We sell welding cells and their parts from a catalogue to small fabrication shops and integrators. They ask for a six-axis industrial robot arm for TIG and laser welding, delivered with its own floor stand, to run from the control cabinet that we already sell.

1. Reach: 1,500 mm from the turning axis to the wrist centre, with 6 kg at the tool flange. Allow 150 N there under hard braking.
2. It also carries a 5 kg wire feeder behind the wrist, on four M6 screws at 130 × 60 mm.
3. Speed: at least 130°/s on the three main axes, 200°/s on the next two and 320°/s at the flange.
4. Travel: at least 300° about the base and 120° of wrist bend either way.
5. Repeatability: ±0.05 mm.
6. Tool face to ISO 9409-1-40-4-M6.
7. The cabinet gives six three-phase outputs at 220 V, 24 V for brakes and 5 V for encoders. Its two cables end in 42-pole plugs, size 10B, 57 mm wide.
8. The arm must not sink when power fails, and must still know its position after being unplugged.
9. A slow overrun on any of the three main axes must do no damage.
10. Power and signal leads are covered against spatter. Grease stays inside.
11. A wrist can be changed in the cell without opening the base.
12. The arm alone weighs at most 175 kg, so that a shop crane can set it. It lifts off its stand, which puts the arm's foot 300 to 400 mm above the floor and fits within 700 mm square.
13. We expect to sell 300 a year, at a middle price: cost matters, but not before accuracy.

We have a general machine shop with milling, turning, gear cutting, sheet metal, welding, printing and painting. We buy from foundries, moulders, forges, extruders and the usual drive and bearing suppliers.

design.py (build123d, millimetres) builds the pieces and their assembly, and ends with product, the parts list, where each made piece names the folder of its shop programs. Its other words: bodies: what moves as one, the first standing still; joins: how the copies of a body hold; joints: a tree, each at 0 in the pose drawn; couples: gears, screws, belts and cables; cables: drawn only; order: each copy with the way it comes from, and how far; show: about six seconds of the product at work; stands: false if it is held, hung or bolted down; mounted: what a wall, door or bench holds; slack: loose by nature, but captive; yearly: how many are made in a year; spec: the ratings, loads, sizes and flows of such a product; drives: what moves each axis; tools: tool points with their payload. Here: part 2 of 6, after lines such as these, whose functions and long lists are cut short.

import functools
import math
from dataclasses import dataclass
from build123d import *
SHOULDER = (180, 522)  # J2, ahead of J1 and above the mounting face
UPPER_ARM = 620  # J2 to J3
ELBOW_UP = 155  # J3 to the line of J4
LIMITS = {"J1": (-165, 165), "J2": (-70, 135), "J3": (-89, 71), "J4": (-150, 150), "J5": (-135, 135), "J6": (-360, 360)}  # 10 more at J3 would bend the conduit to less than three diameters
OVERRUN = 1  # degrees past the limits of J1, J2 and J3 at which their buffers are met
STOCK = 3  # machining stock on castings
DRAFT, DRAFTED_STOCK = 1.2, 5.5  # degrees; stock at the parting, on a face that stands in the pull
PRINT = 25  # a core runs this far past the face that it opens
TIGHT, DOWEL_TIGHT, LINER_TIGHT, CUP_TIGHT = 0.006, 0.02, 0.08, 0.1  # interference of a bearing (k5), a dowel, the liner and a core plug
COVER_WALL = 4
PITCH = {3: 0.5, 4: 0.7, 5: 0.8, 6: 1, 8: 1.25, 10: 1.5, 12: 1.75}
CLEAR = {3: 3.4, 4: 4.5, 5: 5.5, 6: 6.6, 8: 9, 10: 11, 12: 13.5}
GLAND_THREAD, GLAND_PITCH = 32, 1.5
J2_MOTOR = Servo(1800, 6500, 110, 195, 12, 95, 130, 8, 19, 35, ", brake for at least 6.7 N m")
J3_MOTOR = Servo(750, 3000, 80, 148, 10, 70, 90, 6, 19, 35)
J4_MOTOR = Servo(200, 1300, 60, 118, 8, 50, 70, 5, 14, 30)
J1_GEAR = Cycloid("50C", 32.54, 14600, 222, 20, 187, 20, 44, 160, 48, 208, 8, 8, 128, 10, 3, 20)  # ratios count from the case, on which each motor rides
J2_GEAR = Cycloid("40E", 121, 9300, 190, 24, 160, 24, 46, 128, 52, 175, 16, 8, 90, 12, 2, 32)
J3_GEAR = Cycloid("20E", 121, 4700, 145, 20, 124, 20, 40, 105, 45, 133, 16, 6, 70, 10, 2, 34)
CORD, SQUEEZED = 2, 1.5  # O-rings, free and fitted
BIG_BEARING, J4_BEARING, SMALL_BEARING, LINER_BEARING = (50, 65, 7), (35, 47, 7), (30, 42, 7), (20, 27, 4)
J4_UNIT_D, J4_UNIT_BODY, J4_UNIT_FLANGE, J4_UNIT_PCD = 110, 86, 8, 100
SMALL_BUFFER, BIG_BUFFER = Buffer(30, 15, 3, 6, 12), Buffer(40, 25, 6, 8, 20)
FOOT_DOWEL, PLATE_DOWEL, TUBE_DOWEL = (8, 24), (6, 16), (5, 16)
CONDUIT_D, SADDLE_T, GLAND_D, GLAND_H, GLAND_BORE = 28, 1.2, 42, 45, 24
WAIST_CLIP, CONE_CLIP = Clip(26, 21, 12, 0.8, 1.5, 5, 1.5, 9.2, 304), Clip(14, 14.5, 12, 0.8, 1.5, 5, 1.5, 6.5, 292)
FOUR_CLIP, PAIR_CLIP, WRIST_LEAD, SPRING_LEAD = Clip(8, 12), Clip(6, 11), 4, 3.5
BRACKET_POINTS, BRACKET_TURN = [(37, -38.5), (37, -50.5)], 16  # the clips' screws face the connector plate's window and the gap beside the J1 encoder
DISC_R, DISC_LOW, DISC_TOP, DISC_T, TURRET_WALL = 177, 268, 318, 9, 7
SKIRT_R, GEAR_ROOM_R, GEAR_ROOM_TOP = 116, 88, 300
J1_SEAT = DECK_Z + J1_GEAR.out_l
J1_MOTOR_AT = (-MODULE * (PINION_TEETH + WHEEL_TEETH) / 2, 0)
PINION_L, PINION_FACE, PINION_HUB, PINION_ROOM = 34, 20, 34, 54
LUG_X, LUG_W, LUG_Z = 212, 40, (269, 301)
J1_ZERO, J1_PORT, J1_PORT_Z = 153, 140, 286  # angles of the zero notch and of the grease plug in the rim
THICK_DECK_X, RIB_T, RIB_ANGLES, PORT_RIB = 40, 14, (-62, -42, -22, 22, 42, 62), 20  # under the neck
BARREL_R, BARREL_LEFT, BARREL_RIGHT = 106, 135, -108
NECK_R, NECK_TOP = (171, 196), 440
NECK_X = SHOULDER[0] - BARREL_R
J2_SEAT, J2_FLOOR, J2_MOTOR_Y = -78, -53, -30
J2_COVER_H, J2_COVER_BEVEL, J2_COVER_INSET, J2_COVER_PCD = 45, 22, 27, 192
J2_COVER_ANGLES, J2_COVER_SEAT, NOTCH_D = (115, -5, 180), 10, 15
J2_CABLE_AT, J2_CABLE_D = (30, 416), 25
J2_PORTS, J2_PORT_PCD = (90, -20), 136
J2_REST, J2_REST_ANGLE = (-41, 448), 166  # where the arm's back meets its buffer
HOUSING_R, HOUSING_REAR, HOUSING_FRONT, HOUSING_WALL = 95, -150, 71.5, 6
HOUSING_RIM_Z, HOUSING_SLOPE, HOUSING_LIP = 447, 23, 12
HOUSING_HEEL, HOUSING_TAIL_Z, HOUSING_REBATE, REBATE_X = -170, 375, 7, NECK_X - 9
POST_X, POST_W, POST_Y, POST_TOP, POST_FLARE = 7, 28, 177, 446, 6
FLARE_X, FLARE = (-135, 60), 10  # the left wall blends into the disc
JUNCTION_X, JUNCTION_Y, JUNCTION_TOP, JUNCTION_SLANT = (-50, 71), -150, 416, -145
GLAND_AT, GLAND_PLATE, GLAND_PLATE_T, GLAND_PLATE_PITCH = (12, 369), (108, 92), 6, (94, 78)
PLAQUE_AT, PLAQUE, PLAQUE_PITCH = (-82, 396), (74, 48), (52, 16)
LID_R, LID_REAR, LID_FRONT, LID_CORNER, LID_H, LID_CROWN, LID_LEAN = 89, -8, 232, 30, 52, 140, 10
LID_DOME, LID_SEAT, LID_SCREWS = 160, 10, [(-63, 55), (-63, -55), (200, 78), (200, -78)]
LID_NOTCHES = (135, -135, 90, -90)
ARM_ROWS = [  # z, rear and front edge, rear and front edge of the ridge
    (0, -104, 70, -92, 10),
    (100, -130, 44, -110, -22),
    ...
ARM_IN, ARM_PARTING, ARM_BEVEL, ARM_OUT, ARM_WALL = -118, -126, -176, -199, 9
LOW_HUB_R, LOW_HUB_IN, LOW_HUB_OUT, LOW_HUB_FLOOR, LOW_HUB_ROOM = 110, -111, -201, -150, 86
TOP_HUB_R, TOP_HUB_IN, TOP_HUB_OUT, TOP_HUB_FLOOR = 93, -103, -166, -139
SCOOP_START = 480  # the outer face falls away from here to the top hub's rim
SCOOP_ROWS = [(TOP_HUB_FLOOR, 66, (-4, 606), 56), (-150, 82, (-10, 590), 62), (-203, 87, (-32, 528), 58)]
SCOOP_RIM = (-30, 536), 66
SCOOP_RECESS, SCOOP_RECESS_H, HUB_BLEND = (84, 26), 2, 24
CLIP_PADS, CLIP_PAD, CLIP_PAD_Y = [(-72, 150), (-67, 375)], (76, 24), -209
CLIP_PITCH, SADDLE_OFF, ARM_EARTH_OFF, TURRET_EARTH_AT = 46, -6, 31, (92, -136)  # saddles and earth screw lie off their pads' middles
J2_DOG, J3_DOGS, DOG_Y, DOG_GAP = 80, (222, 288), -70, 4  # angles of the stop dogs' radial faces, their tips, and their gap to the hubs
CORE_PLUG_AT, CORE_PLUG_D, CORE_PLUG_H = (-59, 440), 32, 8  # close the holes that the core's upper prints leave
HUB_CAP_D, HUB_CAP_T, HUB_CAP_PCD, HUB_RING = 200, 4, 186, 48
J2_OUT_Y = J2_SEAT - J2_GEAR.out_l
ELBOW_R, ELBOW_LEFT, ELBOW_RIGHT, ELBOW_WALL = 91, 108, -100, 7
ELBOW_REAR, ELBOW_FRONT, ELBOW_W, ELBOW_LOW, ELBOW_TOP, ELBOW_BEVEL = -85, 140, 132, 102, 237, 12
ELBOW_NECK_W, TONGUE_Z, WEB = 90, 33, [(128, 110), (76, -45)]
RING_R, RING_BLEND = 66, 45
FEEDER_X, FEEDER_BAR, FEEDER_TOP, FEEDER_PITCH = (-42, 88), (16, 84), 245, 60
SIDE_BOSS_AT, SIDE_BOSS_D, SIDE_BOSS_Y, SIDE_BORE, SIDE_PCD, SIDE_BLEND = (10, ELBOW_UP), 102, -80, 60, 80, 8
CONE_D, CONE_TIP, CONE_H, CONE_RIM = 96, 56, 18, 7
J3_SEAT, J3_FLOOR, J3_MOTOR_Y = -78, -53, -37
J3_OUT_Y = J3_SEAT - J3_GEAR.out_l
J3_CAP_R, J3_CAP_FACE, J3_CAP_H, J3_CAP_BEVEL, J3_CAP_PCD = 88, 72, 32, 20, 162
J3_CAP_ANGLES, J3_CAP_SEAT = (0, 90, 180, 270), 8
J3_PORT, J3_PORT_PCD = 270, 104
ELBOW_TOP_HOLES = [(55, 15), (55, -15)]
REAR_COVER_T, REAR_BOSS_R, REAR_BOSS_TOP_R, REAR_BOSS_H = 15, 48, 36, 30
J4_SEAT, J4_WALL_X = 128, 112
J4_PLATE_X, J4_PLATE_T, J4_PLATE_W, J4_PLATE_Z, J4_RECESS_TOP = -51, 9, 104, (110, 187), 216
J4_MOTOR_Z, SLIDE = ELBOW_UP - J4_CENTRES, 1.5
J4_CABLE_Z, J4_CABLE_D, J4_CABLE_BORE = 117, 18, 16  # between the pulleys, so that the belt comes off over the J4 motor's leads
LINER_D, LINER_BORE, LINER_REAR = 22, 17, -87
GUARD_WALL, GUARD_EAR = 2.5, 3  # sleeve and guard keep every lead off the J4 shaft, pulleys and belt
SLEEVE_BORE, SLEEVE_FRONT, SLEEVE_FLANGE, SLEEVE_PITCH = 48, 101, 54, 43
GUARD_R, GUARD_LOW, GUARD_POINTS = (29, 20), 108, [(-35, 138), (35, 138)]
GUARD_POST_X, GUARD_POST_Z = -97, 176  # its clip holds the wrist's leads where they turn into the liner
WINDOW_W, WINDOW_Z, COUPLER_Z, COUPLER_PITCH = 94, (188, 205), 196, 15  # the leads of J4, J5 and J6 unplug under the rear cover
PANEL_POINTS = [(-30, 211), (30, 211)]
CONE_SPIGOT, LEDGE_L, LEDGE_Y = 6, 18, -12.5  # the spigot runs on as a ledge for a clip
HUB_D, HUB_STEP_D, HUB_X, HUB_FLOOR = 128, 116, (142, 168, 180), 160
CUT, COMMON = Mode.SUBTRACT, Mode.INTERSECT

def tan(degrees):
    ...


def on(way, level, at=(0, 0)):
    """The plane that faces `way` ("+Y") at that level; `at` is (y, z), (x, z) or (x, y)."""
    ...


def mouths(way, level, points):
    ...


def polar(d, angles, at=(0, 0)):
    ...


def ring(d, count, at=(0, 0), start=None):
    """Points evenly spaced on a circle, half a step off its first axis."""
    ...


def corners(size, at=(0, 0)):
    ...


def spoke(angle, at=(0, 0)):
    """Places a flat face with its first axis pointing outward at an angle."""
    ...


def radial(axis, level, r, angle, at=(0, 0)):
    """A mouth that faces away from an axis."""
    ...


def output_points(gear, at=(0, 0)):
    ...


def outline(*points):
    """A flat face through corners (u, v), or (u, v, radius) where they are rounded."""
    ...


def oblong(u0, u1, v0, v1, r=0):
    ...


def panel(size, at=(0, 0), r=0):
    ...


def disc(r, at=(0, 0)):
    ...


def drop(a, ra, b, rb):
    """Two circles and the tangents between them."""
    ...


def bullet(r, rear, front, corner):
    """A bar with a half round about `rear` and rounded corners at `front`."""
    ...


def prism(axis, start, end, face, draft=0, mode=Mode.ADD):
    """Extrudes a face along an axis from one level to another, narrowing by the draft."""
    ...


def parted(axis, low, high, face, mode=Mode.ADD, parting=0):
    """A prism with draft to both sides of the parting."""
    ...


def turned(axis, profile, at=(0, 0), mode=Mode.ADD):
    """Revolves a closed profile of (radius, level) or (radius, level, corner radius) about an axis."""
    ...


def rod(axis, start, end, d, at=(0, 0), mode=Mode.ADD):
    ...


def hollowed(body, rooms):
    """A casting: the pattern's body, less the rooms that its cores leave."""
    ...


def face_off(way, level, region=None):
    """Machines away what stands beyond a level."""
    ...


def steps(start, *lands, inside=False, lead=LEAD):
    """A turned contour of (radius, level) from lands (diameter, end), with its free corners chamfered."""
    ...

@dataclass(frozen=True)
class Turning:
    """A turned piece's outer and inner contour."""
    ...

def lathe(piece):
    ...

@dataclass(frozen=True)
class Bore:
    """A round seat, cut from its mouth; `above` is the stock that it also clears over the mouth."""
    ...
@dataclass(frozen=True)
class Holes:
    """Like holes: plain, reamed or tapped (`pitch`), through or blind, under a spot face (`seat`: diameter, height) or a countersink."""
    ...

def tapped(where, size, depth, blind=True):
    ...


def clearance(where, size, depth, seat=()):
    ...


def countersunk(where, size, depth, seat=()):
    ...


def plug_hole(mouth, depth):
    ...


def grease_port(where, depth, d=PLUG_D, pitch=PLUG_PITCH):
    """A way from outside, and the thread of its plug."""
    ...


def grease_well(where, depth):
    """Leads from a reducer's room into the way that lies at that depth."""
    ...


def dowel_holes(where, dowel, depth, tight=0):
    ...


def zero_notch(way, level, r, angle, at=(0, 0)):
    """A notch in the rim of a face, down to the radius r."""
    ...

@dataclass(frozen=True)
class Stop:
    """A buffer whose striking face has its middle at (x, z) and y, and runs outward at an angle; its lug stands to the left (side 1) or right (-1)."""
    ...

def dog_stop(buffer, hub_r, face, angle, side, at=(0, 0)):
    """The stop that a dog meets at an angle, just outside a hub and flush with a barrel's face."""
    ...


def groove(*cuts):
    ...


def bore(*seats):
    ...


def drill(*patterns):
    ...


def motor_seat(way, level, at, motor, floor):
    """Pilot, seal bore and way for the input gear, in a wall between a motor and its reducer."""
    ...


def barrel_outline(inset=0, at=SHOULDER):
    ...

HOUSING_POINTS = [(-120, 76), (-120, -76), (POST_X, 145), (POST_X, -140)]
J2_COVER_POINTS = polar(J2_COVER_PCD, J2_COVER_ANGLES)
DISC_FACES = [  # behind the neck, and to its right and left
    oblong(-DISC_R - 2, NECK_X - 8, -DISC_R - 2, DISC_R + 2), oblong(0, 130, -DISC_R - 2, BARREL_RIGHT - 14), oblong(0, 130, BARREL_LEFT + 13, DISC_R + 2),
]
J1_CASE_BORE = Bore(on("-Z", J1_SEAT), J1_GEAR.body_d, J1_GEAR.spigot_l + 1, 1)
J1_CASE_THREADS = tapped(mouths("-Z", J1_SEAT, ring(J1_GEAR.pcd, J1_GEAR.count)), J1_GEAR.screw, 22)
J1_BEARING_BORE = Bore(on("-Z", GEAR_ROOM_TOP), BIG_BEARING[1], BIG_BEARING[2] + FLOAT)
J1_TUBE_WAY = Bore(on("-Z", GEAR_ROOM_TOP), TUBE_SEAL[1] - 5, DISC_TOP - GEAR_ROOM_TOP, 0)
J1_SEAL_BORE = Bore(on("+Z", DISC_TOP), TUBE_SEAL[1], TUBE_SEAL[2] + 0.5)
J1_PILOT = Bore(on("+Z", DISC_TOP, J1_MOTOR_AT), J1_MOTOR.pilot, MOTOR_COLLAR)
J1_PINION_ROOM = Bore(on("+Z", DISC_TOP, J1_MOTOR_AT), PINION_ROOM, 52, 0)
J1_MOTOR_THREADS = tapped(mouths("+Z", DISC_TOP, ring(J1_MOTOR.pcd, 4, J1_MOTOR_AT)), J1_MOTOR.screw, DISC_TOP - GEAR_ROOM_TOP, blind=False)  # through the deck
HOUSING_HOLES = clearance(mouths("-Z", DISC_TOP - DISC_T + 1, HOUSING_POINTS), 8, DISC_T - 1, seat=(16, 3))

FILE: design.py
J1_PORT_WAY, TURRET_PLUG = grease_port([radial("Z", J1_PORT_Z, DISC_R, J1_PORT)], DISC_R - SKIRT_R)
TURRET_EARTH_THREAD = tapped([on("+Z", DISC_TOP, TURRET_EARTH_AT)], 5, 10)
TURRET_BRACKET_THREADS = tapped([on("+Z", DISC_TOP, tuple(Vector(at).rotate(Axis.Z, BRACKET_TURN))) for at in BRACKET_POINTS], 5, 10)
TURRET_ZEROS = zero_notch("-Z", DISC_LOW, DISC_R - 4, J1_ZERO), zero_notch("-Y", BARREL_RIGHT, BARREL_R - 5, 0, SHOULDER)
J2_FLANGE_ROOM = Bore(on("-Y", BARREL_RIGHT, SHOULDER), J2_GEAR.flange_d + 2, J2_SEAT - BARREL_RIGHT)
J2_CASE_BORE = Bore(on("-Y", J2_SEAT, SHOULDER), J2_GEAR.body_d, J2_FLOOR - J2_SEAT, 1)
J2_CASE_THREADS = tapped(mouths("-Y", J2_SEAT, ring(J2_GEAR.pcd, J2_GEAR.count, SHOULDER)), J2_GEAR.screw, 18)
J2_BACK_STOP = Stop(BIG_BUFFER, J2_REST, JUNCTION_Y + BIG_BUFFER.d / 2, J2_REST_ANGLE, 1)
J2_FRONT_STOP = dog_stop(BIG_BUFFER, LOW_HUB_R, BARREL_RIGHT, J2_DOG - LIMITS["J2"][1] - OVERRUN, -1, SHOULDER)
J2_LUG_Y = BARREL_RIGHT + BIG_BUFFER.d + 4
J2_MOTOR_FACE = Bore(on("+Y", J2_MOTOR_Y, SHOULDER), 158, 0, 0, STOCK + 1)
J2_MOTOR_SEAT = motor_seat("+Y", J2_MOTOR_Y, SHOULDER, J2_MOTOR, J2_FLOOR)
J2_MOTOR_THREADS = tapped(mouths("+Y", J2_MOTOR_Y, ring(J2_MOTOR.pcd, 4, SHOULDER)), J2_MOTOR.screw, 15)
J2_PORT_WAYS, J2_PLUGS = grease_port([radial("Y", (J2_FLOOR + J2_MOTOR_Y) / 2, BARREL_R - 0.5, angle, SHOULDER) for angle in J2_PORTS], BARREL_R - J2_PORT_PCD / 2)
J2_WELLS = grease_well(mouths("-Y", J2_FLOOR, polar(J2_PORT_PCD, J2_PORTS, SHOULDER)), (J2_MOTOR_Y - J2_FLOOR) / 2)
J2_COVER_THREADS = tapped(mouths("+Y", BARREL_LEFT, polar(J2_COVER_PCD, J2_COVER_ANGLES, SHOULDER)), 5, 12)
J2_CABLE_WAY = Holes([on("-X", NECK_X, J2_CABLE_AT)], J2_CABLE_D, TURRET_WALL + 6)


def j2_lug():
    """A gusset from the barrel to the neck carries the forward buffer of J2."""
    low = J2_FRONT_STOP.place(BIG_BUFFER.d / 2 + 4, 10)
    return J2_FRONT_STOP.lug(36, (*low, 10), (NECK_X + 40, low[1]), (NECK_X + 40, NECK_TOP + 10))


@functools.cache
def turret_body():
    left, right = BARREL_LEFT + STOCK, BARREL_RIGHT - STOCK
    with BuildPart() as neck:
        parted("Y", right, left, oblong(NECK_X, 220, DISC_TOP - 12, NECK_TOP + 20))
        turned("Z", [(0, DISC_TOP - 6), (NECK_R[0], DISC_TOP - 6), (NECK_R[0], DISC_TOP + 30, 80), (NECK_R[1], NECK_TOP), (0, NECK_TOP)], mode=COMMON)
    with BuildPart() as body:
        parted("Y", -DISC_R - 1, DISC_R + 1, oblong(-2 * DISC_R, 2 * DISC_R, DISC_LOW - DRAFTED_STOCK, DISC_TOP + DRAFTED_STOCK))
        rod("Z", J1_SEAT, DISC_TOP + 10, 2 * DISC_R, mode=COMMON)
        rod("Z", J1_SEAT - STOCK, DISC_LOW, 2 * SKIRT_R + 60)
        add(neck.part)
        parted("Y", right, left, barrel_outline())
        parted("Y", -LUG_W / 2, LUG_W / 2, oblong(DISC_R - 6, LUG_X, *LUG_Z, 3))  # meets the stop block
        prism("Y", J2_LUG_Y, right, j2_lug(), DRAFT)
    return body.part


def turret_rib(width):
    rim = DISC_R - TURRET_WALL
    with BuildPart() as rib:
        prism("Y", -width / 2, width / 2, outline((SKIRT_R - 4, J1_SEAT + 3), (rim - 16, DISC_LOW + 2), (rim + 2, DISC_LOW + 2), (rim + 2, DISC_TOP), (SKIRT_R - 4, DISC_TOP)))
    return rib.part


@functools.cache
def turret_rooms():
    """Under the disc, round the J2 motor, and round the J2 reducer."""
    low, deck, rim = J1_SEAT - STOCK, DISC_TOP - DISC_T, DISC_R - TURRET_WALL
    with BuildPart() as under:
        seat = J1_GEAR.body_d / 2 - STOCK
        gear_room = [(0, GEAR_ROOM_TOP), (GEAR_ROOM_R, GEAR_ROOM_TOP, 3), (GEAR_ROOM_R, DISC_LOW - 2), (seat, DISC_LOW - 4), (seat, low)]
        turned("Z", [(0, low - PRINT), *gear_room, (SKIRT_R, low), (SKIRT_R, deck, 5), (rim, deck, 5), (rim, low - PRINT)])
        with BuildPart(mode=CUT):  # metal round the pinion, under the motor and the neck, and ribs from the skirt to the rim
            rod("Z", DISC_LOW - 10, deck + 1, PINION_ROOM + 16, J1_MOTOR_AT)
            prism("Z", GEAR_ROOM_TOP, deck + 1, oblong(-rim - 2, -100, -60, 60, 10))
            prism("Z", GEAR_ROOM_TOP, deck + 1, oblong(THICK_DECK_X, DISC_R, -DISC_R, DISC_R))
            for angle, width in [(0, LUG_W), (J1_PORT, PORT_RIB), *[(angle, RIB_T) for angle in RIB_ANGLES]]:
                add(spoke(angle) * turret_rib(width))
            rod("Z", low, GEAR_ROOM_TOP, 2 * SKIRT_R - 10, mode=CUT)
        prism("Z", J1_PORT_Z - 7, J1_PORT_Z + 9, spoke(J1_PORT) * oblong(GEAR_ROOM_R - 10, SKIRT_R - 4, -7, 7, 3))  # meets the grease port
    with BuildPart() as neck:
        prism("Y", BARREL_RIGHT + 20, BARREL_LEFT - 10, oblong(NECK_X + 10, 220, DISC_TOP + 2, NECK_TOP, 6))
        turned("Z", [(0, DISC_TOP), (NECK_R[0] - 8, DISC_TOP), (NECK_R[0] - 8, DISC_TOP + 30, 80), (NECK_R[1] - 8, NECK_TOP + 1), (0, NECK_TOP + 1)], mode=COMMON)
        rod("Y", BARREL_RIGHT, J2_MOTOR_Y + STOCK, 2 * BARREL_R - 4, SHOULDER, CUT)
    with BuildPart() as motor:
        parted("Y", J2_MOTOR_Y + STOCK, BARREL_LEFT + PRINT, barrel_outline(TURRET_WALL))
        add(neck.part)
        for at in polar(J2_COVER_PCD + 4, J2_COVER_ANGLES, SHOULDER):
            rod("Y", BARREL_LEFT - 30, BARREL_LEFT + STOCK, 19, at, CUT)
    with BuildPart() as reducer:
        wide, narrow = J2_FLANGE_ROOM.d / 2 - STOCK, J2_GEAR.body_d / 2 - STOCK
        turned("Y", [(0, J2_FLOOR - STOCK), (narrow, J2_FLOOR - STOCK, 3), (narrow, J2_SEAT - STOCK), (wide, J2_SEAT - STOCK, 3), (wide, BARREL_RIGHT - STOCK), (wide - 2, BARREL_RIGHT - PRINT), (0, BARREL_RIGHT - PRINT)], SHOULDER)
    return under.part, motor.part, reducer.part


def make_turret():
    with BuildPart() as turret:
        hollowed(turret_body(), turret_rooms())
        for region in DISC_FACES:
            face_off("+Z", DISC_TOP, region)
        face_off("-Z", J1_SEAT)
        turned("Z", [(DISC_R - 20, DISC_LOW), (DISC_R + 10, DISC_LOW), (DISC_R + 10, J1_SEAT), (DISC_R - 20, J1_SEAT)], mode=CUT)
        for way, level in (("+Y", BARREL_LEFT), ("-Y", BARREL_RIGHT)):
            face_off(way, level, oblong(0, 400, DISC_TOP + 8, 700))
        bore(J1_CASE_BORE, J1_BEARING_BORE, J1_TUBE_WAY, J1_SEAL_BORE, J1_PILOT, J1_PINION_ROOM)
        bore(J2_FLANGE_ROOM, J2_CASE_BORE, J2_MOTOR_FACE, *J2_MOTOR_SEAT)
        groove(*TURRET_ZEROS, J2_FRONT_STOP.seat)
        drill(J1_CASE_THREADS, J1_MOTOR_THREADS, HOUSING_HOLES, J1_PORT_WAY, TURRET_PLUG, TURRET_EARTH_THREAD, TURRET_BRACKET_THREADS)
        drill(J2_CASE_THREADS, J2_MOTOR_THREADS, J2_WELLS, J2_PORT_WAYS, J2_PLUGS, J2_COVER_THREADS, J2_CABLE_WAY, J2_FRONT_STOP.thread)
    return turret.part

RIM = Pos(HOUSING_REAR, 0, HOUSING_RIM_Z) * Rot(0, -HOUSING_SLOPE, 0)  # the sloping face that carries the lid
HOUSING_THREADS = tapped(mouths("-Z", DISC_TOP, HOUSING_POINTS[2:3]), 8, 14), tapped(mouths("-Z", DISC_TOP, HOUSING_POINTS[:2] + HOUSING_POINTS[3:]), 8, HOUSING_LIP + 6, blind=False)
LID_THREADS = tapped([Plane(RIM * Pos(x, y, 0)) for x, y in LID_SCREWS], 5, HOUSING_LIP, blind=False)
GLAND_PLATE_THREADS = tapped(mouths("-Y", JUNCTION_Y, corners(GLAND_PLATE_PITCH, GLAND_AT)), 5, 12)
POST_THREADS = Holes(mouths("+Z", POST_TOP - 5, [(POST_X, POST_Y - POST_W / 2), (POST_X, HOUSING_R + POST_W / 2)]), 10, 15, PITCH[10], True, seat=(14, 6))
PLAQUE_THREADS = tapped(mouths("+Y", HOUSING_R + 2, corners(PLAQUE_PITCH, PLAQUE_AT)), 3, 3.5)


def rim_height(x, above=0):
    return HOUSING_RIM_Z + (x - HOUSING_REAR) * tan(HOUSING_SLOPE) + above / math.cos(math.radians(HOUSING_SLOPE))


def housing_side(inset, low, above):
    """The housing from the side: flat underneath, rising to its tail, sloping on top."""
    tail, front = HOUSING_REAR - HOUSING_R - 8, HOUSING_FRONT - inset
    return outline((front, low), (front, rim_height(front, above)), (tail, rim_height(tail, above)), (tail, HOUSING_TAIL_Z + 1.3 * inset), (HOUSING_HEEL + inset / 2, low))


@functools.cache
def housing_body():
    low, face = DISC_TOP - DRAFTED_STOCK, JUNCTION_Y - STOCK
    with BuildPart() as post:
        prism("Y", 0, POST_Y + 1, oblong(POST_X - 30, POST_X + 30, low, POST_TOP + 3), DRAFT)
        prism("Z", low, POST_TOP + 3, drop((POST_X, HOUSING_R - 10), POST_W / 2 + 1.5, (POST_X, POST_Y - POST_W / 2), POST_W / 2 - 0.5), mode=COMMON)
    with BuildPart() as post_foot:
        wide, knee = POST_W / 2 + POST_FLARE + 3, DISC_TOP + 5
        prism("Y", 0, POST_Y, outline((POST_X - wide, low), (POST_X + wide, low), (POST_X + wide, knee), (POST_X, knee + 2 * wide), (POST_X - wide, knee)), DRAFT)
        prism("Z", low, POST_TOP, drop((POST_X, HOUSING_R - 10), wide, (POST_X, POST_Y - wide + 2), wide - 3), mode=COMMON)
    with BuildPart() as junction:
        prism("Y", 0, face, oblong(JUNCTION_SLANT - 30, JUNCTION_X[1], low, JUNCTION_TOP + 3, 4), DRAFT)
        prism("Y", 0, face, J2_BACK_STOP.lug(24, J2_BACK_STOP.place(34, 24), J2_BACK_STOP.place(-24, 24)), DRAFT)
        prism("Z", low, JUNCTION_TOP + 30, outline((JUNCTION_SLANT - 10, 6 - HOUSING_R), (JUNCTION_X[0], face), (100, face), (100, 6 - HOUSING_R)), mode=COMMON)
    with BuildPart() as flare:
        prism("Y", 0, HOUSING_R + FLARE, oblong(*FLARE_X, low, DISC_TOP + 3 * FLARE), DRAFT)
        prism("X", *FLARE_X, oblong(HOUSING_R - 0.5, 2 * HOUSING_R, DISC_TOP + 2, POST_TOP, FLARE + 2), mode=CUT)
    with BuildPart() as body:
        parted("Y", -HOUSING_R - 1, HOUSING_R + 1, housing_side(0, low, 5))
        prism("Z", low - 1, 600, bullet(HOUSING_R, HOUSING_REAR, 100, 0), mode=COMMON)
        add([post.part, post_foot.part, junction.part, flare.part])
        prism("Y", HOUSING_R - 1, HOUSING_R + 2, panel(PLAQUE, PLAQUE_AT, 4), 15)  # pad for the type plate
        port = -120  # blank for a user socket, in the slanted face
        prism("Y", face, -HOUSING_R - 6, oblong(port, port + 30, 345, 398, 3), 3, CUT)
    return body.part


@functools.cache
def housing_room():
    floor, inner = DISC_TOP + HOUSING_LIP + 4, HOUSING_R - HOUSING_WALL
    with BuildPart() as mouth:
        prism("Z", -HOUSING_LIP - 2, PRINT, bullet(LID_R - 19, LID_REAR, LID_FRONT - 22, 45))
    with BuildPart() as room:
        prism("Y", -inner - 1, inner + 1, housing_side(HOUSING_WALL + 2, floor, -HOUSING_LIP))
        prism("Z", floor - 1, 600, bullet(inner, HOUSING_REAR, 100, 0), mode=COMMON)
        add(RIM * mouth.part)
        prism("Z", DISC_TOP - PRINT, floor + 1, oblong(J1_MOTOR_AT[0] - 58, HOUSING_FRONT - 12, -60, 60, 10))
        opening = panel((GLAND_PLATE_PITCH[0] - 14, GLAND_PLATE_PITCH[1] - 8), GLAND_AT, 10)
        prism("Y", 5 - inner, JUNCTION_Y - PRINT, opening, DRAFT)
        prism("Z", floor + 3, JUNCTION_TOP - 19, outline((-83, 1 - inner), (-83, -119, 5), (-48, JUNCTION_Y + 9, 5), (-10, JUNCTION_Y + 9), (-10, 1 - inner)))
    return room.part


HOUSING_CABLE_WAY = Holes([on("+X", HOUSING_FRONT, J2_CABLE_AT)], J2_CABLE_D, HOUSING_WALL + 3)


def make_j1_motor_housing():
    with BuildPart() as housing:
        hollowed(housing_body(), housing_room())
        face_off("-Z", DISC_TOP)
        prism("Z", DISC_TOP, DISC_TOP + HOUSING_REBATE, oblong(REBATE_X, 100, -200, 200), mode=CUT)  # clears the foot of the turret's neck
        face_off("-Y", JUNCTION_Y)
        add(RIM * Solid.extrude(disc(400), (0, 0, 40)), mode=CUT)
        groove(J2_BACK_STOP.seat)
        drill(*HOUSING_THREADS, LID_THREADS, GLAND_PLATE_THREADS, POST_THREADS, PLAQUE_THREADS, HOUSING_CABLE_WAY, J2_BACK_STOP.thread)
    return housing.part


NOTCH_SEAT = (11, 2)  # spot face in the floor of a notch
LID_HOLES = clearance(mouths("+Z", LID_SEAT, LID_SCREWS), 5, LID_SEAT, seat=NOTCH_SEAT)


def lid_shape(inset):
    """A crowned lid with leaning sides, or the room in it."""
    r, axis = LID_CROWN - inset, LID_H - LID_CROWN
    with BuildPart() as shape:
        prism("Z", -STOCK, LID_H + 1, bullet(LID_R - inset, LID_REAR, LID_FRONT - inset, LID_CORNER - inset), LID_LEAN)
        with BuildSketch(Plane.XY.offset(axis)):
            with Locations(((LID_REAR + LID_DOME) / 2, 0)):
                SlotCenterToCenter(LID_DOME - LID_REAR, 2 * r)
            split(bisect_by=Plane.XZ, keep=Keep.BOTTOM)
        revolve(axis=Axis((0, 0, axis), (1, 0, 0)), mode=COMMON)
    return shape.part


def cover_bosses(axis, top, low, points, d, ways=None):
    """Cuts a drafted boss for each screw, round or drawn out to the side at an angle."""
    r = d / 2 + abs(top - low) * tan(2)
    for k, at in enumerate(points):
        prism(axis, top, low, drop(at, r, polar(60, [ways[k]], at)[0], r) if ways else disc(r, at), 2, CUT)


def notched(axis, outside, inside, top, seat, points, ways):
    """A cover as cast, with a notch in its side for each screw."""
    with BuildPart() as room:
        add(inside)
        cover_bosses(axis, top, -STOCK, points, NOTCH_D + 2 * COVER_WALL, ways)
    with BuildPart() as cover:
        add(outside)
        cover_bosses(axis, top + 1, seat + NOTCH_SEAT[1], points, NOTCH_D, ways)
    return cover.part, room.part


@functools.cache
def lid_casting():
    return notched("Z", lid_shape(0), lid_shape(COVER_WALL), LID_H, LID_SEAT, LID_SCREWS, LID_NOTCHES)


def make_j1_motor_lid():
    with BuildPart() as lid:
        hollowed(*lid_casting())
        face_off("-Z", 0)
        drill(LID_HOLES)
    return lid.part


GLAND_PLATE_HOLES = clearance(mouths("+Z", GLAND_PLATE_T, corners(GLAND_PLATE_PITCH)), 5, GLAND_PLATE_T)
GLAND_PLATE_THREAD = Holes([on("+Z", GLAND_PLATE_T)], GLAND_THREAD, GLAND_PLATE_T, GLAND_PITCH)


def make_gland_plate():
    with BuildPart() as plate:
        prism("Z", 0, GLAND_PLATE_T, panel(GLAND_PLATE, r=6))
        drill(GLAND_PLATE_HOLES, GLAND_PLATE_THREAD)
    return plate.part


J2_COVER_HOLES = clearance(mouths("+Y", J2_COVER_SEAT, J2_COVER_POINTS), 5, J2_COVER_SEAT, seat=NOTCH_SEAT)
J2_COVER_EDGE = 2.8  # the barrel has narrowed by this much where the cover sits


def j2_cover_shape(inset):
    knee, top = J2_COVER_H - J2_COVER_BEVEL - inset / 2, J2_COVER_H - inset
    edge = J2_COVER_EDGE + inset
    with BuildPart() as shape:
        prism("Y", -STOCK, knee, barrel_outline(edge, (0, 0)), DRAFT)
        bevel = math.degrees(math.atan(J2_COVER_INSET / J2_COVER_BEVEL))
        prism("Y", knee, top, barrel_outline(edge + (knee + STOCK) * tan(DRAFT), (0, 0)), bevel)
    return shape.part


@functools.cache
def j2_cover_casting():
    return notched("Y", j2_cover_shape(0), j2_cover_shape(COVER_WALL), J2_COVER_H, J2_COVER_SEAT, J2_COVER_POINTS, J2_COVER_ANGLES)


def make_j2_motor_cover():
    with BuildPart() as cover:
        hollowed(*j2_cover_casting())
        face_off("-Y", 0)
        drill(J2_COVER_HOLES)
    return cover.part


# ------------------------------------------------------------------ upper arm
ELBOW_AT = (0, UPPER_ARM)


def output_seat(face, seat, gear, at):
    """A hub's recesses for a reducer's screw heads, its case and its output."""
    heads, case, out = seat - gear.flange_t - gear.screw - 3, seat - gear.case_l - 1.5, seat - gear.out_l
    return [Bore(on("+Y", face, at), gear.flange_d + 4, face - heads), Bore(on("+Y", heads, at), gear.body_d + 4, heads - case), Bore(on("+Y", case, at), gear.out_d, case - out)]


LOW_HUB_SEAT = output_seat(LOW_HUB_IN, J2_SEAT, J2_GEAR, (0, 0))
TOP_HUB_SEAT = output_seat(TOP_HUB_IN, J3_SEAT, J3_GEAR, ELBOW_AT)
LOW_HUB_HOLES = clearance(mouths("-Y", LOW_HUB_FLOOR + 1, output_points(J2_GEAR)), J2_GEAR.out_screw, J2_OUT_Y - LOW_HUB_FLOOR - 1, seat=(25, 2))
TOP_HUB_HOLES = clearance(mouths("-Y", TOP_HUB_FLOOR + 1, output_points(J3_GEAR, ELBOW_AT)), J3_GEAR.out_screw, J3_OUT_Y - TOP_HUB_FLOOR - 1, seat=(21, 2))
HUB_RELIEF, HUB_RELIEF_D = 2, 40  # cast hollow in the middle of each seat
ARM_PLUGS = [plug_hole(on("-Y", y, at), out - HUB_RELIEF - y) for y, out, at in ((LOW_HUB_FLOOR, J2_OUT_Y, (0, 0)), (TOP_HUB_FLOOR + SCOOP_RECESS_H, J3_OUT_Y, ELBOW_AT))]
HUB_RING_SEATS = [Bore(on("+Y", y, at), HUB_RING + 2 * CORD, SQUEEZED, 0) for y, at in ((J2_OUT_Y, (0, 0)), (J3_OUT_Y, ELBOW_AT))]
HUB_CAP_SEAT = Bore(on("-Y", LOW_HUB_OUT), HUB_CAP_D + 1, HUB_CAP_T, 0)
HUB_CAP_THREADS = tapped(mouths("-Y", LOW_HUB_OUT + HUB_CAP_T, ring(HUB_CAP_PCD, 4, start=20)), 4, 10)
SADDLES = [(x + SADDLE_OFF, z) for x, z in CLIP_PADS]
CLIP_THREADS = tapped(mouths("-Y", CLIP_PAD_Y, [(x + s * CLIP_PITCH / 2, z) for s in (1, -1) for x, z in SADDLES]), 6, 11)
ARM_EARTH_AT = (CLIP_PADS[0][0] + ARM_EARTH_OFF, CLIP_PADS[0][1])
ARM_EARTH_THREAD = tapped([on("-Y", CLIP_PAD_Y, ARM_EARTH_AT)], 5, 10)
CORE_PLUG_SEATS = [Bore(on(way, y, CORE_PLUG_AT), CORE_PLUG_D, ARM_WALL + 1, above=1) for way, y in (("+Y", ARM_IN), ("-Y", ARM_OUT))]
ARM_ZEROS = zero_notch("+Y", LOW_HUB_IN, BARREL_R - 5, 0), zero_notch("+Y", TOP_HUB_IN, ELBOW_R - 6, 180, ELBOW_AT)


def beam(wall=0):
    """The curved beam, lofted through its rows, or the room in it."""
    sections = []
    for z, rear, front, ridge_rear, ridge_front in ARM_ROWS:
        inner, bevel, out, lean = ARM_IN - wall, ARM_BEVEL + 0.6 * wall, ARM_OUT + wall, 2
        section = outline((rear + wall, inner, 8), (front - wall, inner, 8), (front - wall - lean, bevel, 14), (ridge_front - wall / 3, out, 14), (ridge_rear + wall / 2, out, 10), (rear + wall + lean, bevel, 10))
        sections.append(Pos(0, 0, z) * section.outer_wire())
    return Solid.make_loft(sections)


def scoop(wall=0):
    """The hollow that opens the top hub to its screws."""
    rows = [(y + wall * (k == 0), drop(ELBOW_AT, r + wall, at, small + 1.5 * wall)) for k, (y, r, at, small) in enumerate(SCOOP_ROWS)]
    return Solid.make_loft([Plane.XZ.offset(-y).location * face.outer_wire() for y, face in rows], ruled=True)


def hub_profile(r, inner, outer, seats):
    """A hub as cast, with stock in its recesses."""
    floor = seats[-1].mouth.origin.Y - seats[-1].depth
    hollow = [p for s in seats for p in ((s.d / 2 - STOCK + 0.5, s.mouth.origin.Y + STOCK), (s.d / 2 - STOCK, s.mouth.origin.Y - s.depth + STOCK))]
    relief = [(HUB_RELIEF_D / 2 + 2, floor + STOCK), (HUB_RELIEF_D / 2, floor - HUB_RELIEF), (0, floor - HUB_RELIEF)]
    return [(0, outer), (r - (ARM_PARTING - outer) * tan(1.5), outer, 5), (r, ARM_PARTING), (r - (inner + STOCK - ARM_PARTING) * tan(1.5), inner + STOCK), *hollow, *relief]


def stop_dog(buffer, hub_r, hub_face, angle, side, at=(0, 0)):
    """A dog on the arm's inner face: radial toward its buffer, which lies to that side, and sloping behind."""
    lean, tip = (DOG_Y - ARM_PARTING) * tan(DRAFT), hub_r + DOG_GAP + buffer.d
    sections = {ARM_PARTING: oblong(hub_r - 12, tip + lean, side * 2 * lean / 3, -side * 1.1 * buffer.d, 3), DOG_Y: oblong(hub_r - 10, tip, -side * lean / 3, -side * buffer.d / 2, 3)}
    with BuildPart() as dog:
        loft([Plane.XZ.offset(-y).location * spoke(angle, at) * section for y, section in sections.items()], ruled=True)
        prism("Y", DOG_Y + 1, hub_face - 1, disc(hub_r + DOG_GAP, at), DRAFT, CUT)
    return dog.part


@functools.cache
def arm_body():
    with BuildPart() as blend:  # the low hub runs out into the inner face
        turned("Y", [(0, ARM_IN - 1), (LOW_HUB_R + HUB_BLEND, ARM_IN - 1), (LOW_HUB_R - 1, LOW_HUB_IN - 1.5), (0, LOW_HUB_IN - 1.5)])
        prism("Y", ARM_IN - 1, LOW_HUB_IN, outline((-94, 0), (60, 0), (24, 140), (-128, 140)), 30, COMMON)
    with BuildPart() as body:
        add([beam(), blend.part])
        parted("Y", ARM_OUT + 0.5, ARM_IN - 3, drop(ELBOW_AT, TOP_HUB_R - 1, *SCOOP_RIM), parting=ARM_PARTING)
        rod("Y", LOW_HUB_IN, LOW_HUB_FLOOR, 2 * LOW_HUB_R - 12, mode=CUT)
        rod("Y", ARM_IN + 1, TOP_HUB_FLOOR, 2 * TOP_HUB_R - 14, ELBOW_AT, CUT)
        turned("Y", hub_profile(LOW_HUB_R, LOW_HUB_IN, LOW_HUB_OUT, LOW_HUB_SEAT))
        turned("Y", hub_profile(TOP_HUB_R, TOP_HUB_IN, LOW_HUB_OUT, TOP_HUB_SEAT), ELBOW_AT)
        top = UPPER_ARM + TOP_HUB_R + 2
        prism("X", -160, 120, outline((ARM_OUT - 1, SCOOP_START - 7), (TOP_HUB_OUT, top), (ARM_OUT - 10, top), (ARM_OUT - 10, SCOOP_START - 7)), mode=CUT)
        add(scoop(), mode=CUT)
        prism("Y", TOP_HUB_FLOOR - 1, TOP_HUB_FLOOR + SCOOP_RECESS_H, panel(SCOOP_RECESS, ELBOW_AT, 12), 15, CUT)
        add(stop_dog(BIG_BUFFER, LOW_HUB_R, LOW_HUB_IN, J2_DOG, -1))
        add([stop_dog(SMALL_BUFFER, TOP_HUB_R, TOP_HUB_IN, angle, side, ELBOW_AT) for angle, side in zip(J3_DOGS, (-1, 1))])
        for at in CLIP_PADS:
            prism("Y", ARM_OUT + 6, CLIP_PAD_Y - 2, panel((CLIP_PAD[0] + 2, CLIP_PAD[1] + 2), at, 10), 4)
    return body.part


@functools.cache
def arm_room():
    with BuildPart() as room:
        add(beam(ARM_WALL))
        prism("Z", SCOOP_START + 50, UPPER_ARM + 1, disc(400), mode=CUT)
        prism("Z", -1, 60, disc(400), mode=CUT)
        add(scoop(ARM_WALL), mode=CUT)
        for region in (oblong(-28, 70, 40, 165, 12), oblong(-140, 70, SCOOP_START + 5, UPPER_ARM)):  # the wall is twice as thick under the dogs
            prism("Y", ARM_IN, ARM_IN - 2 * ARM_WALL, region, mode=CUT)
        parted("Y", ARM_OUT - PRINT, ARM_IN + PRINT, disc(CORE_PLUG_D / 2 - 2, CORE_PLUG_AT), parting=ARM_PARTING)  # prints in drag and cope carry and vent the far end
        rod("Y", ARM_IN, LOW_HUB_FLOOR + 1, 2 * LOW_HUB_R - 4, mode=CUT)
        turned("Y", [(0, LOW_HUB_FLOOR), (LOW_HUB_ROOM + 1.5, LOW_HUB_FLOOR, 6), (LOW_HUB_ROOM - 0.5, LOW_HUB_OUT - PRINT), (0, LOW_HUB_OUT - PRINT)])
    return room.part


def make_upper_arm():
    with BuildPart() as arm:
        hollowed(arm_body(), arm_room())
        face_off("+Y", LOW_HUB_IN, disc(LOW_HUB_R + 2))
        face_off("+Y", TOP_HUB_IN, disc(TOP_HUB_R + 2, ELBOW_AT))
        face_off("-Y", CLIP_PAD_Y)
        bore(*LOW_HUB_SEAT, *TOP_HUB_SEAT, *HUB_RING_SEATS, HUB_CAP_SEAT, *CORE_PLUG_SEATS)
        groove(*ARM_ZEROS)
        drill(LOW_HUB_HOLES, TOP_HUB_HOLES, *ARM_PLUGS, HUB_CAP_THREADS, CLIP_THREADS, ARM_EARTH_THREAD)
    return arm.part


HUB_CAP_HOLES = countersunk(mouths("+Z", HUB_CAP_T, ring(HUB_CAP_PCD, 4, start=20)), 4, HUB_CAP_T)
JACKING_THREADS = tapped(mouths("+Z", HUB_CAP_T, ring(HUB_CAP_PCD, 2, start=65)), 4, HUB_CAP_T, blind=False)  # two of its screws lift the cap off its sealant


def make_hub_cap():
    with BuildPart() as cap:
        rod("Z", 0, HUB_CAP_T, HUB_CAP_D)
        drill(HUB_CAP_HOLES, JACKING_THREADS)
    return cap.part


# ------------------------------------------------------------------ elbow
J4_AT = (0, ELBOW_UP)
J4_PLATE_POINTS = [(y, z) for y in (-43, 43) for z in (J4_PLATE_Z[0] + 9, J4_PLATE_Z[1] - 9)]
J4_DOWEL_POINTS = [(y, ELBOW_UP) for y, _ in J4_PLATE_POINTS[::2]]
REAR_COVER_POINTS = [(s * y, z) for y, z in ((50, 226), (59, 130), (39, 48)) for s in (1, -1)]
J3_CAP_POINTS = polar(J3_CAP_PCD, J3_CAP_ANGLES)
J3_FLANGE_ROOM = Bore(on("-Y", ELBOW_RIGHT), J3_GEAR.flange_d + 2, J3_SEAT - ELBOW_RIGHT)
J3_CASE_BORE = Bore(on("-Y", J3_SEAT), J3_GEAR.body_d, J3_GEAR.spigot_l + 0.5, 1)
J3_CASE_THREADS = tapped(mouths("-Y", J3_SEAT, ring(J3_GEAR.pcd, J3_GEAR.count)), J3_GEAR.screw, 12)
J3_MOTOR_FACE = Bore(on("+Y", J3_MOTOR_Y), 120, 0, 0, STOCK + 1)
J3_MOTOR_SEAT = motor_seat("+Y", J3_MOTOR_Y, (0, 0), J3_MOTOR, J3_FLOOR)
J3_MOTOR_THREADS = tapped(mouths("+Y", J3_MOTOR_Y, ring(J3_MOTOR.pcd, 4)), J3_MOTOR.screw, J3_MOTOR_Y - J3_FLOOR, blind=False)
J3_HOLD_HOLES = Holes(J3_CASE_THREADS.mouths[1::4], J3_CASE_THREADS.drill, J3_MOTOR_Y + STOCK - J3_SEAT)  # these and the motor's hold the casting on the mill
J3_PORT_WAY, J3_PLUG = grease_port([radial("Y", (J3_FLOOR + J3_MOTOR_Y) / 2, ELBOW_R - 0.5, J3_PORT)], ELBOW_R - J3_PORT_PCD / 2)
J3_WELL = grease_well(mouths("-Y", J3_FLOOR, polar(J3_PORT_PCD, [J3_PORT])), (J3_MOTOR_Y - J3_FLOOR) / 2)
J3_CAP_THREADS = tapped(mouths("+Y", ELBOW_LEFT, J3_CAP_POINTS), 4, 10)
J3_STOPS = [dog_stop(SMALL_BUFFER, TOP_HUB_R, ELBOW_RIGHT, dog + limit + side * OVERRUN, side) for dog, limit, side in zip(J3_DOGS, LIMITS["J3"], (-1, 1))]
ELBOW_ZEROS = zero_notch("-Y", ELBOW_RIGHT, ELBOW_R - 6, 180), zero_notch("+X", ELBOW_FRONT, HUB_D / 2 - 3, 90, J4_AT)
ELBOW_TOP_THREADS = tapped(mouths("+Z", ELBOW_TOP, ELBOW_TOP_HOLES), 3, 4)
SIDE_BOSS_BORE = Bore(on("-Y", SIDE_BOSS_Y, SIDE_BOSS_AT), SIDE_BORE, -SIDE_BOSS_Y - ELBOW_W / 2 + ELBOW_WALL + 1)
SIDE_BOSS_THREADS = tapped(mouths("-Y", SIDE_BOSS_Y, ring(SIDE_PCD, 4, SIDE_BOSS_AT)), 4, 10)
FEEDER_THREADS = tapped(mouths("+Z", FEEDER_TOP, [(x, s * FEEDER_PITCH / 2) for x in FEEDER_X for s in (1, -1)]), 6, 8)
J4_FLANGE_ROOM = Bore(on("+X", ELBOW_FRONT, J4_AT), J4_UNIT_D + 2, ELBOW_FRONT - J4_SEAT)
J4_CASE_BORE = Bore(on("+X", J4_SEAT, J4_AT), J4_UNIT_BODY, J4_SEAT - J4_WALL_X)
J4_CASE_THREADS = tapped(mouths("+X", J4_SEAT, ring(J4_UNIT_PCD, 12, J4_AT)), 4, 10)
J4_PLATE_THREADS = tapped(mouths("-X", J4_PLATE_X, J4_PLATE_POINTS), 6, 12, blind=False)
J4_DOWEL_HOLES = dowel_holes(mouths("-X", J4_PLATE_X, J4_DOWEL_POINTS), PLATE_DOWEL, 12, DOWEL_TIGHT)
REAR_COVER_THREADS = tapped(mouths("-X", ELBOW_REAR, REAR_COVER_POINTS), 4, 12)
PANEL_THREADS = tapped(mouths("-X", J4_PLATE_X, PANEL_POINTS), 4, 12, blind=False)


def j4_plate_recess():
    return oblong(-J4_PLATE_W / 2 - 1, J4_PLATE_W / 2 + 1, J4_PLATE_Z[0] - 3, J4_RECESS_TOP, 8.5)


def tee(half, low, top, tongue, tip, r, bevel=0):
    """A box's end with a narrower tongue under it."""
    side = [(tongue, tip, r), (tongue, low, r / 2), (half, low, r)] + ([(half, top - bevel, r), (half - bevel, top, r)] if bevel else [(half, top, r)])
    return outline(*side, *[(-y, z, r) for y, z, r in side[::-1]])


@functools.cache
def elbow_body():
    rear, half, ring_x = -ELBOW_R - DRAFTED_STOCK, ELBOW_W / 2, ELBOW_FRONT + 5
    with BuildPart() as box:
        parted("Y", -half, half, oblong(rear, ring_x, ELBOW_LOW - 1, ELBOW_TOP))
        prism("X", rear, ring_x, outline((-half - 1, 0), (half + 1, 0), (half + 1, ELBOW_TOP - ELBOW_BEVEL - 2), (0, ELBOW_TOP + half - ELBOW_BEVEL - 1), (-half - 1, ELBOW_TOP - ELBOW_BEVEL - 2)), mode=COMMON)
        turned("X", [(0, rear), (110, rear), (110, ELBOW_FRONT - RING_BLEND), (RING_R - 1, ELBOW_FRONT - 4), (0, ELBOW_FRONT - 4)], J4_AT, COMMON)
    with BuildPart() as ring_boss:
        rod("X", J4_WALL_X - 8, ring_x, 2 * RING_R - 1, J4_AT)
        parted("Y", -RING_R, RING_R, oblong(J4_WALL_X - 8, ring_x, 0, 300), COMMON)
    with BuildPart() as blend:  # round the side boss
        r = SIDE_BOSS_D / 2 - 1
        turned("Y", [(0, 2 - half), (r + SIDE_BLEND + 2, 2 - half), (r + SIDE_BLEND + 2, -half), (r, -half, SIDE_BLEND), (r - 1, SIDE_BOSS_Y), (0, SIDE_BOSS_Y)], SIDE_BOSS_AT)
        prism("Y", 0, SIDE_BOSS_Y, oblong(rear, ring_x, ELBOW_LOW - 0.5, ELBOW_TOP), DRAFT, COMMON)
    with BuildPart() as bar:  # for a wire feeder
        parted("Y", -FEEDER_BAR[1] / 2, FEEDER_BAR[1] / 2, oblong(-FEEDER_BAR[0] / 2, FEEDER_BAR[0] / 2, ELBOW_TOP - 4, FEEDER_TOP + STOCK))
        prism("Z", ELBOW_TOP - 5, FEEDER_TOP + 2 * STOCK, panel((FEEDER_BAR[0] + 0.2, FEEDER_BAR[1] - 0.2), r=FEEDER_BAR[0] / 2), mode=COMMON)
    with BuildPart() as body:
        parted("Y", ELBOW_RIGHT - STOCK, ELBOW_LEFT + STOCK, disc(ELBOW_R))
        parted("Y", -ELBOW_NECK_W / 2, ELBOW_NECK_W / 2, outline((rear + 0.5, TONGUE_Z - 1), (-ELBOW_R / 2, TONGUE_Z - 1), (0, 0), WEB[1], WEB[0], (rear + 0.5, WEB[0][1])))
        add([box.part, ring_boss.part, blend.part, *[Pos(x, 0, 0) * bar.part for x in FEEDER_X]])
        prism("Y", -half + 2, SIDE_BOSS_Y - STOCK, disc(SIDE_BOSS_D / 2, SIDE_BOSS_AT), 5)
        for stop in J3_STOPS:
            prism("Y", 0, ELBOW_RIGHT - STOCK, stop.lug(32, (*stop.place(19, 24), 14), stop.place(-45, 26)), DRAFT)
    return body.part

@functools.cache
def elbow_rooms():
    """Round the motors and the J4 drive, and round the J3 reducer."""
    half, frame, wall_y = ELBOW_W / 2 - ELBOW_WALL, J4_PLATE_X + 12, J3_MOTOR_Y + STOCK
    with BuildPart() as box:
        prism("X", frame, J4_WALL_X, tee(half, ELBOW_LOW + ELBOW_WALL, ELBOW_TOP - ELBOW_WALL - 1, -wall_y, 20, 5, ELBOW_BEVEL))
        prism("Y", -half, half, outline((frame, 20), (WEB[1][0] + 13, 20), (J4_WALL_X, 90), (J4_WALL_X, 210), (J4_WALL_X - 18, ELBOW_TOP), (frame, ELBOW_TOP)), mode=COMMON)
        turned("X", [(0, frame), (100, frame), (100, ELBOW_FRONT - RING_BLEND - 2), (RING_R - 9, ELBOW_FRONT - 8), (0, ELBOW_FRONT - 8)], J4_AT, COMMON)
    with BuildPart() as drives:
        parted("Y", wall_y, ELBOW_LEFT + PRINT, disc(ELBOW_R - ELBOW_WALL))
        for at in polar(J3_CAP_PCD + 4, J3_CAP_ANGLES):
            rod("Y", ELBOW_LEFT - 25, ELBOW_LEFT + STOCK, 17, at, CUT)
        add(box.part)
        prism("Y", wall_y + 1, -wall_y - 1, outline((0, 30), (80, 15), (J4_WALL_X - 4, 95), (J4_WALL_X - 4, 125), (0, 125)))
        prism("X", ELBOW_REAR - PRINT, frame + 1, oblong(-32.5, 32.5, J4_MOTOR_Z - 34, WINDOW_Z[1], 5))
        prism("X", J4_PLATE_X - STOCK, frame + 1, oblong(-WINDOW_W / 2, WINDOW_W / 2, *WINDOW_Z, 3))
        rod("X", J4_WALL_X - 1, ELBOW_FRONT + PRINT, J4_UNIT_BODY - 2 * STOCK, J4_AT)
        prism("Y", -half + 1, SIDE_BOSS_Y - PRINT, disc(SIDE_BORE / 2 - STOCK + 1, SIDE_BOSS_AT), DRAFT)
    with BuildPart() as reducer:
        wide, narrow = J3_FLANGE_ROOM.d / 2 - STOCK, J3_GEAR.body_d / 2 - STOCK
        turned("Y", [(0, J3_FLOOR), (narrow, J3_FLOOR, 3), (narrow, J3_SEAT - STOCK), (wide, J3_SEAT - STOCK, 3), (wide, ELBOW_RIGHT - STOCK), (wide - 2, ELBOW_RIGHT - PRINT), (0, ELBOW_RIGHT - PRINT)])
    return drives.part, reducer.part


def make_elbow_housing():
    with BuildPart() as elbow:
        hollowed(elbow_body(), elbow_rooms())
        for way, level in (("+Y", ELBOW_LEFT), ("-Y", ELBOW_RIGHT), ("+X", ELBOW_FRONT), ("+Z", FEEDER_TOP), ("-X", ELBOW_REAR)):
            face_off(way, level, oblong(-100, 100, TONGUE_Z - 2, 300) if way == "-X" else None)
        face_off("-Y", SIDE_BOSS_Y, disc(SIDE_BOSS_D / 2 + 4, SIDE_BOSS_AT))
        prism("X", ELBOW_REAR, J4_PLATE_X, j4_plate_recess(), mode=CUT)
        bore(J3_FLANGE_ROOM, J3_CASE_BORE, J3_MOTOR_FACE, *J3_MOTOR_SEAT, SIDE_BOSS_BORE, J4_FLANGE_ROOM, J4_CASE_BORE)
        groove(*ELBOW_ZEROS, *[stop.seat for stop in J3_STOPS])
        drill(J3_CASE_THREADS, J3_HOLD_HOLES, J3_MOTOR_THREADS, J3_WELL, J3_PORT_WAY, J3_PLUG, J3_CAP_THREADS, SIDE_BOSS_THREADS, *[stop.thread for stop in J3_STOPS])
        drill(FEEDER_THREADS, ELBOW_TOP_THREADS, J4_CASE_THREADS, J4_PLATE_THREADS, J4_DOWEL_HOLES, PANEL_THREADS, REAR_COVER_THREADS)
    return elbow.part


J3_CAP_HOLES = clearance(mouths("+Y", J3_CAP_SEAT, J3_CAP_POINTS), 4, J3_CAP_SEAT, seat=NOTCH_SEAT)


def j3_cap_shape(inset):
    knee = J3_CAP_H - J3_CAP_BEVEL - inset / 3
    with BuildPart() as shape:
        turned("Y", [(0, -STOCK), (J3_CAP_R + 0.5 - inset, -STOCK), (J3_CAP_R - inset, knee, 10), (J3_CAP_FACE - inset / 2, J3_CAP_H - inset, 3), (0, J3_CAP_H - inset)])
    return shape.part


@functools.cache
def j3_cap_casting():
    return notched("Y", j3_cap_shape(0), j3_cap_shape(COVER_WALL), J3_CAP_H, J3_CAP_SEAT, J3_CAP_POINTS, J3_CAP_ANGLES)


def make_j3_motor_cap():
    with BuildPart() as cap:
        hollowed(*j3_cap_casting())
        face_off("-Y", 0)
        drill(J3_CAP_HOLES)
    return cap.part


REAR_COVER_HOLES = clearance(mouths("-X", 5 - REAR_COVER_T, REAR_COVER_POINTS), 4, REAR_COVER_T - 5, seat=(8, 6))


def rear_cover_outline(inset=0):
    return tee(ELBOW_W / 2 - inset, ELBOW_LOW + inset, ELBOW_TOP - 1 - inset, ELBOW_NECK_W / 2 - inset, TONGUE_Z + inset, 5, ELBOW_BEVEL)


@functools.cache
def rear_cover_casting():
    wall, floor = COVER_WALL, COVER_WALL - REAR_COVER_T
    with BuildPart() as room:
        prism("X", STOCK, floor, rear_cover_outline(wall + 0.5), 2)
        fillet(room.faces().sort_by(Axis.X)[0].edges(), 2)
        cover_bosses("X", floor - 1, STOCK, REAR_COVER_POINTS, 15)
        turned("X", [(0, floor + 1), (REAR_BOSS_R - wall + 0.5, floor + 1), (REAR_BOSS_R - wall, -REAR_COVER_T), (REAR_BOSS_TOP_R - 2, wall - REAR_BOSS_H, 6), (0, wall - REAR_BOSS_H)], J4_AT)
    with BuildPart() as cover:
        prism("X", STOCK, -REAR_COVER_T, rear_cover_outline(), 2)
        fillet(cover.faces().sort_by(Axis.X)[0].edges(), 2)
        turned("X", [(0, 1 - REAR_COVER_T), (REAR_BOSS_R + 1.5, 1 - REAR_COVER_T), (REAR_BOSS_TOP_R + 1, -REAR_BOSS_H, 9), (0, -REAR_BOSS_H)], J4_AT)
    return cover.part, room.part


def make_elbow_rear_cover():
    with BuildPart() as cover:
        hollowed(*rear_cover_casting())
        face_off("+X", 0)
        drill(REAR_COVER_HOLES)
    return cover.part


LEDGE_END, LEDGE_CLIP_Z = -CONE_SPIGOT - LEDGE_L, -CONE_SPIGOT - LEDGE_L / 2
GLAND_CONE = Turning(
    "Z",
    steps(LEDGE_END, (SIDE_BORE - 0.1, 0), (CONE_D, CONE_RIM))[:-2] + [(CONE_D / 2, CONE_RIM), (CONE_TIP / 2, CONE_H)],
    steps(LEDGE_END, (GLAND_BORE, CONE_H - 13), (GLAND_THREAD - GLAND_PITCH, CONE_H), inside=True),
)
CONE_THREAD = Holes([on("+Z", CONE_H)], GLAND_THREAD, 9, GLAND_PITCH)
CONE_HOLES = clearance(mouths("+Z", 5, ring(SIDE_PCD, 4)), 4, 5, seat=(8, 10))
LEDGE_THREAD = tapped([on("+Y", LEDGE_Y, (CONE_CLIP.reach, LEDGE_CLIP_Z))], CONE_CLIP.screw, 9.5)


def make_gland_cone():
    with BuildPart() as cone:
        lathe(GLAND_CONE)
        prism("Z", LEDGE_END, -CONE_SPIGOT, oblong(-SIDE_BORE, SIDE_BORE, LEDGE_Y, SIDE_BORE), mode=CUT)
        drill(CONE_THREAD, CONE_HOLES, LEDGE_THREAD)
    return cone.part


J4_BEARING_BORE = Bore(on("+X", 0, J4_AT), J4_BEARING[1], J4_BEARING[2])
J4_SHAFT_WAY = Bore(on("+X", 0, J4_AT), J4_BEARING[1] - 3.5, J4_PLATE_T, 0)
J4_PLATE_DOWEL_HOLES = dowel_holes(mouths("+X", 0, J4_DOWEL_POINTS), PLATE_DOWEL, J4_PLATE_T)
J4_PLATE_HOLES = clearance(mouths("-X", -J4_PLATE_T, J4_PLATE_POINTS), 6, J4_PLATE_T)
J4_CABLE_WAY = Holes([on("-X", -J4_PLATE_T, (0, J4_CABLE_Z))], J4_CABLE_D, J4_PLATE_T)
J4_MOTOR_POINTS = ring(J4_MOTOR.pcd, 4, (0, J4_MOTOR_Z))
SLEEVE_POINTS = corners((SLEEVE_PITCH, SLEEVE_PITCH), J4_AT)
GUARD_THREADS = [tapped(mouths("+X", 0, points), size, J4_PLATE_T, blind=False) for points, size in ((SLEEVE_POINTS, 3), (GUARD_POINTS, 4))]


def slot(d, at, upright):
    """A hole drawn out so that a motor can slide to tighten its belt."""
    with BuildSketch() as sketch:
        with Locations(at):
            SlotCenterToCenter(2 * SLIDE, d, rotation=90 * upright)
    return sketch.face()


def j4_plate_outline():
    with BuildSketch() as sketch:
        add(oblong(-J4_PLATE_W / 2, J4_PLATE_W / 2, *J4_PLATE_Z, 8))
        add(oblong(-31, 31, J4_MOTOR_Z - 32, ELBOW_UP, 5))
        fillet([v for v in sketch.vertices() if abs(v.Y - J4_PLATE_Z[0]) < 0.01 and abs(v.X) < 32], 6.5)
        add([slot(J4_MOTOR.pilot + 0.5, (0, J4_MOTOR_Z), True), *[slot(CLEAR[J4_MOTOR.screw], at, True) for at in J4_MOTOR_POINTS]], mode=CUT)
    return sketch.face()


def make_j4_motor_plate():
    with BuildPart() as plate:
        prism("X", -J4_PLATE_T, 0, j4_plate_outline())
        bore(J4_BEARING_BORE, J4_SHAFT_WAY)
        drill(J4_PLATE_HOLES, J4_PLATE_DOWEL_HOLES, J4_CABLE_WAY, *GUARD_THREADS)
    return plate.part


SLEEVE_HOLES = clearance(mouths("+X", J4_PLATE_X + GUARD_EAR, SLEEVE_POINTS), 3, GUARD_EAR)


def make_j4_sleeve():
    with BuildPart() as sleeve:
        prism("X", J4_PLATE_X, J4_PLATE_X + GUARD_EAR, panel((SLEEVE_FLANGE, SLEEVE_FLANGE), J4_AT, 5))
        rod("X", J4_PLATE_X, SLEEVE_FRONT, SLEEVE_BORE + 2 * GUARD_WALL, J4_AT)
        bore(Bore(on("+X", SLEEVE_FRONT, J4_AT), SLEEVE_BORE, SLEEVE_FRONT - J4_PLATE_X, 1))
        drill(SLEEVE_HOLES)
    return sleeve.part


GUARD_X, INSERT = (J4_PLATE_X - J4_PLATE_T, LINER_REAR + 1), (5, 6)
GUARD_HOLES = clearance(mouths("-X", GUARD_X[0] - GUARD_EAR, GUARD_POINTS), 4, GUARD_EAR)
INSERT_HOLE = Holes([on("-X", GUARD_POST_X, (FOUR_CLIP.reach, GUARD_POST_Z))], INSERT[0], INSERT[1] + 2)
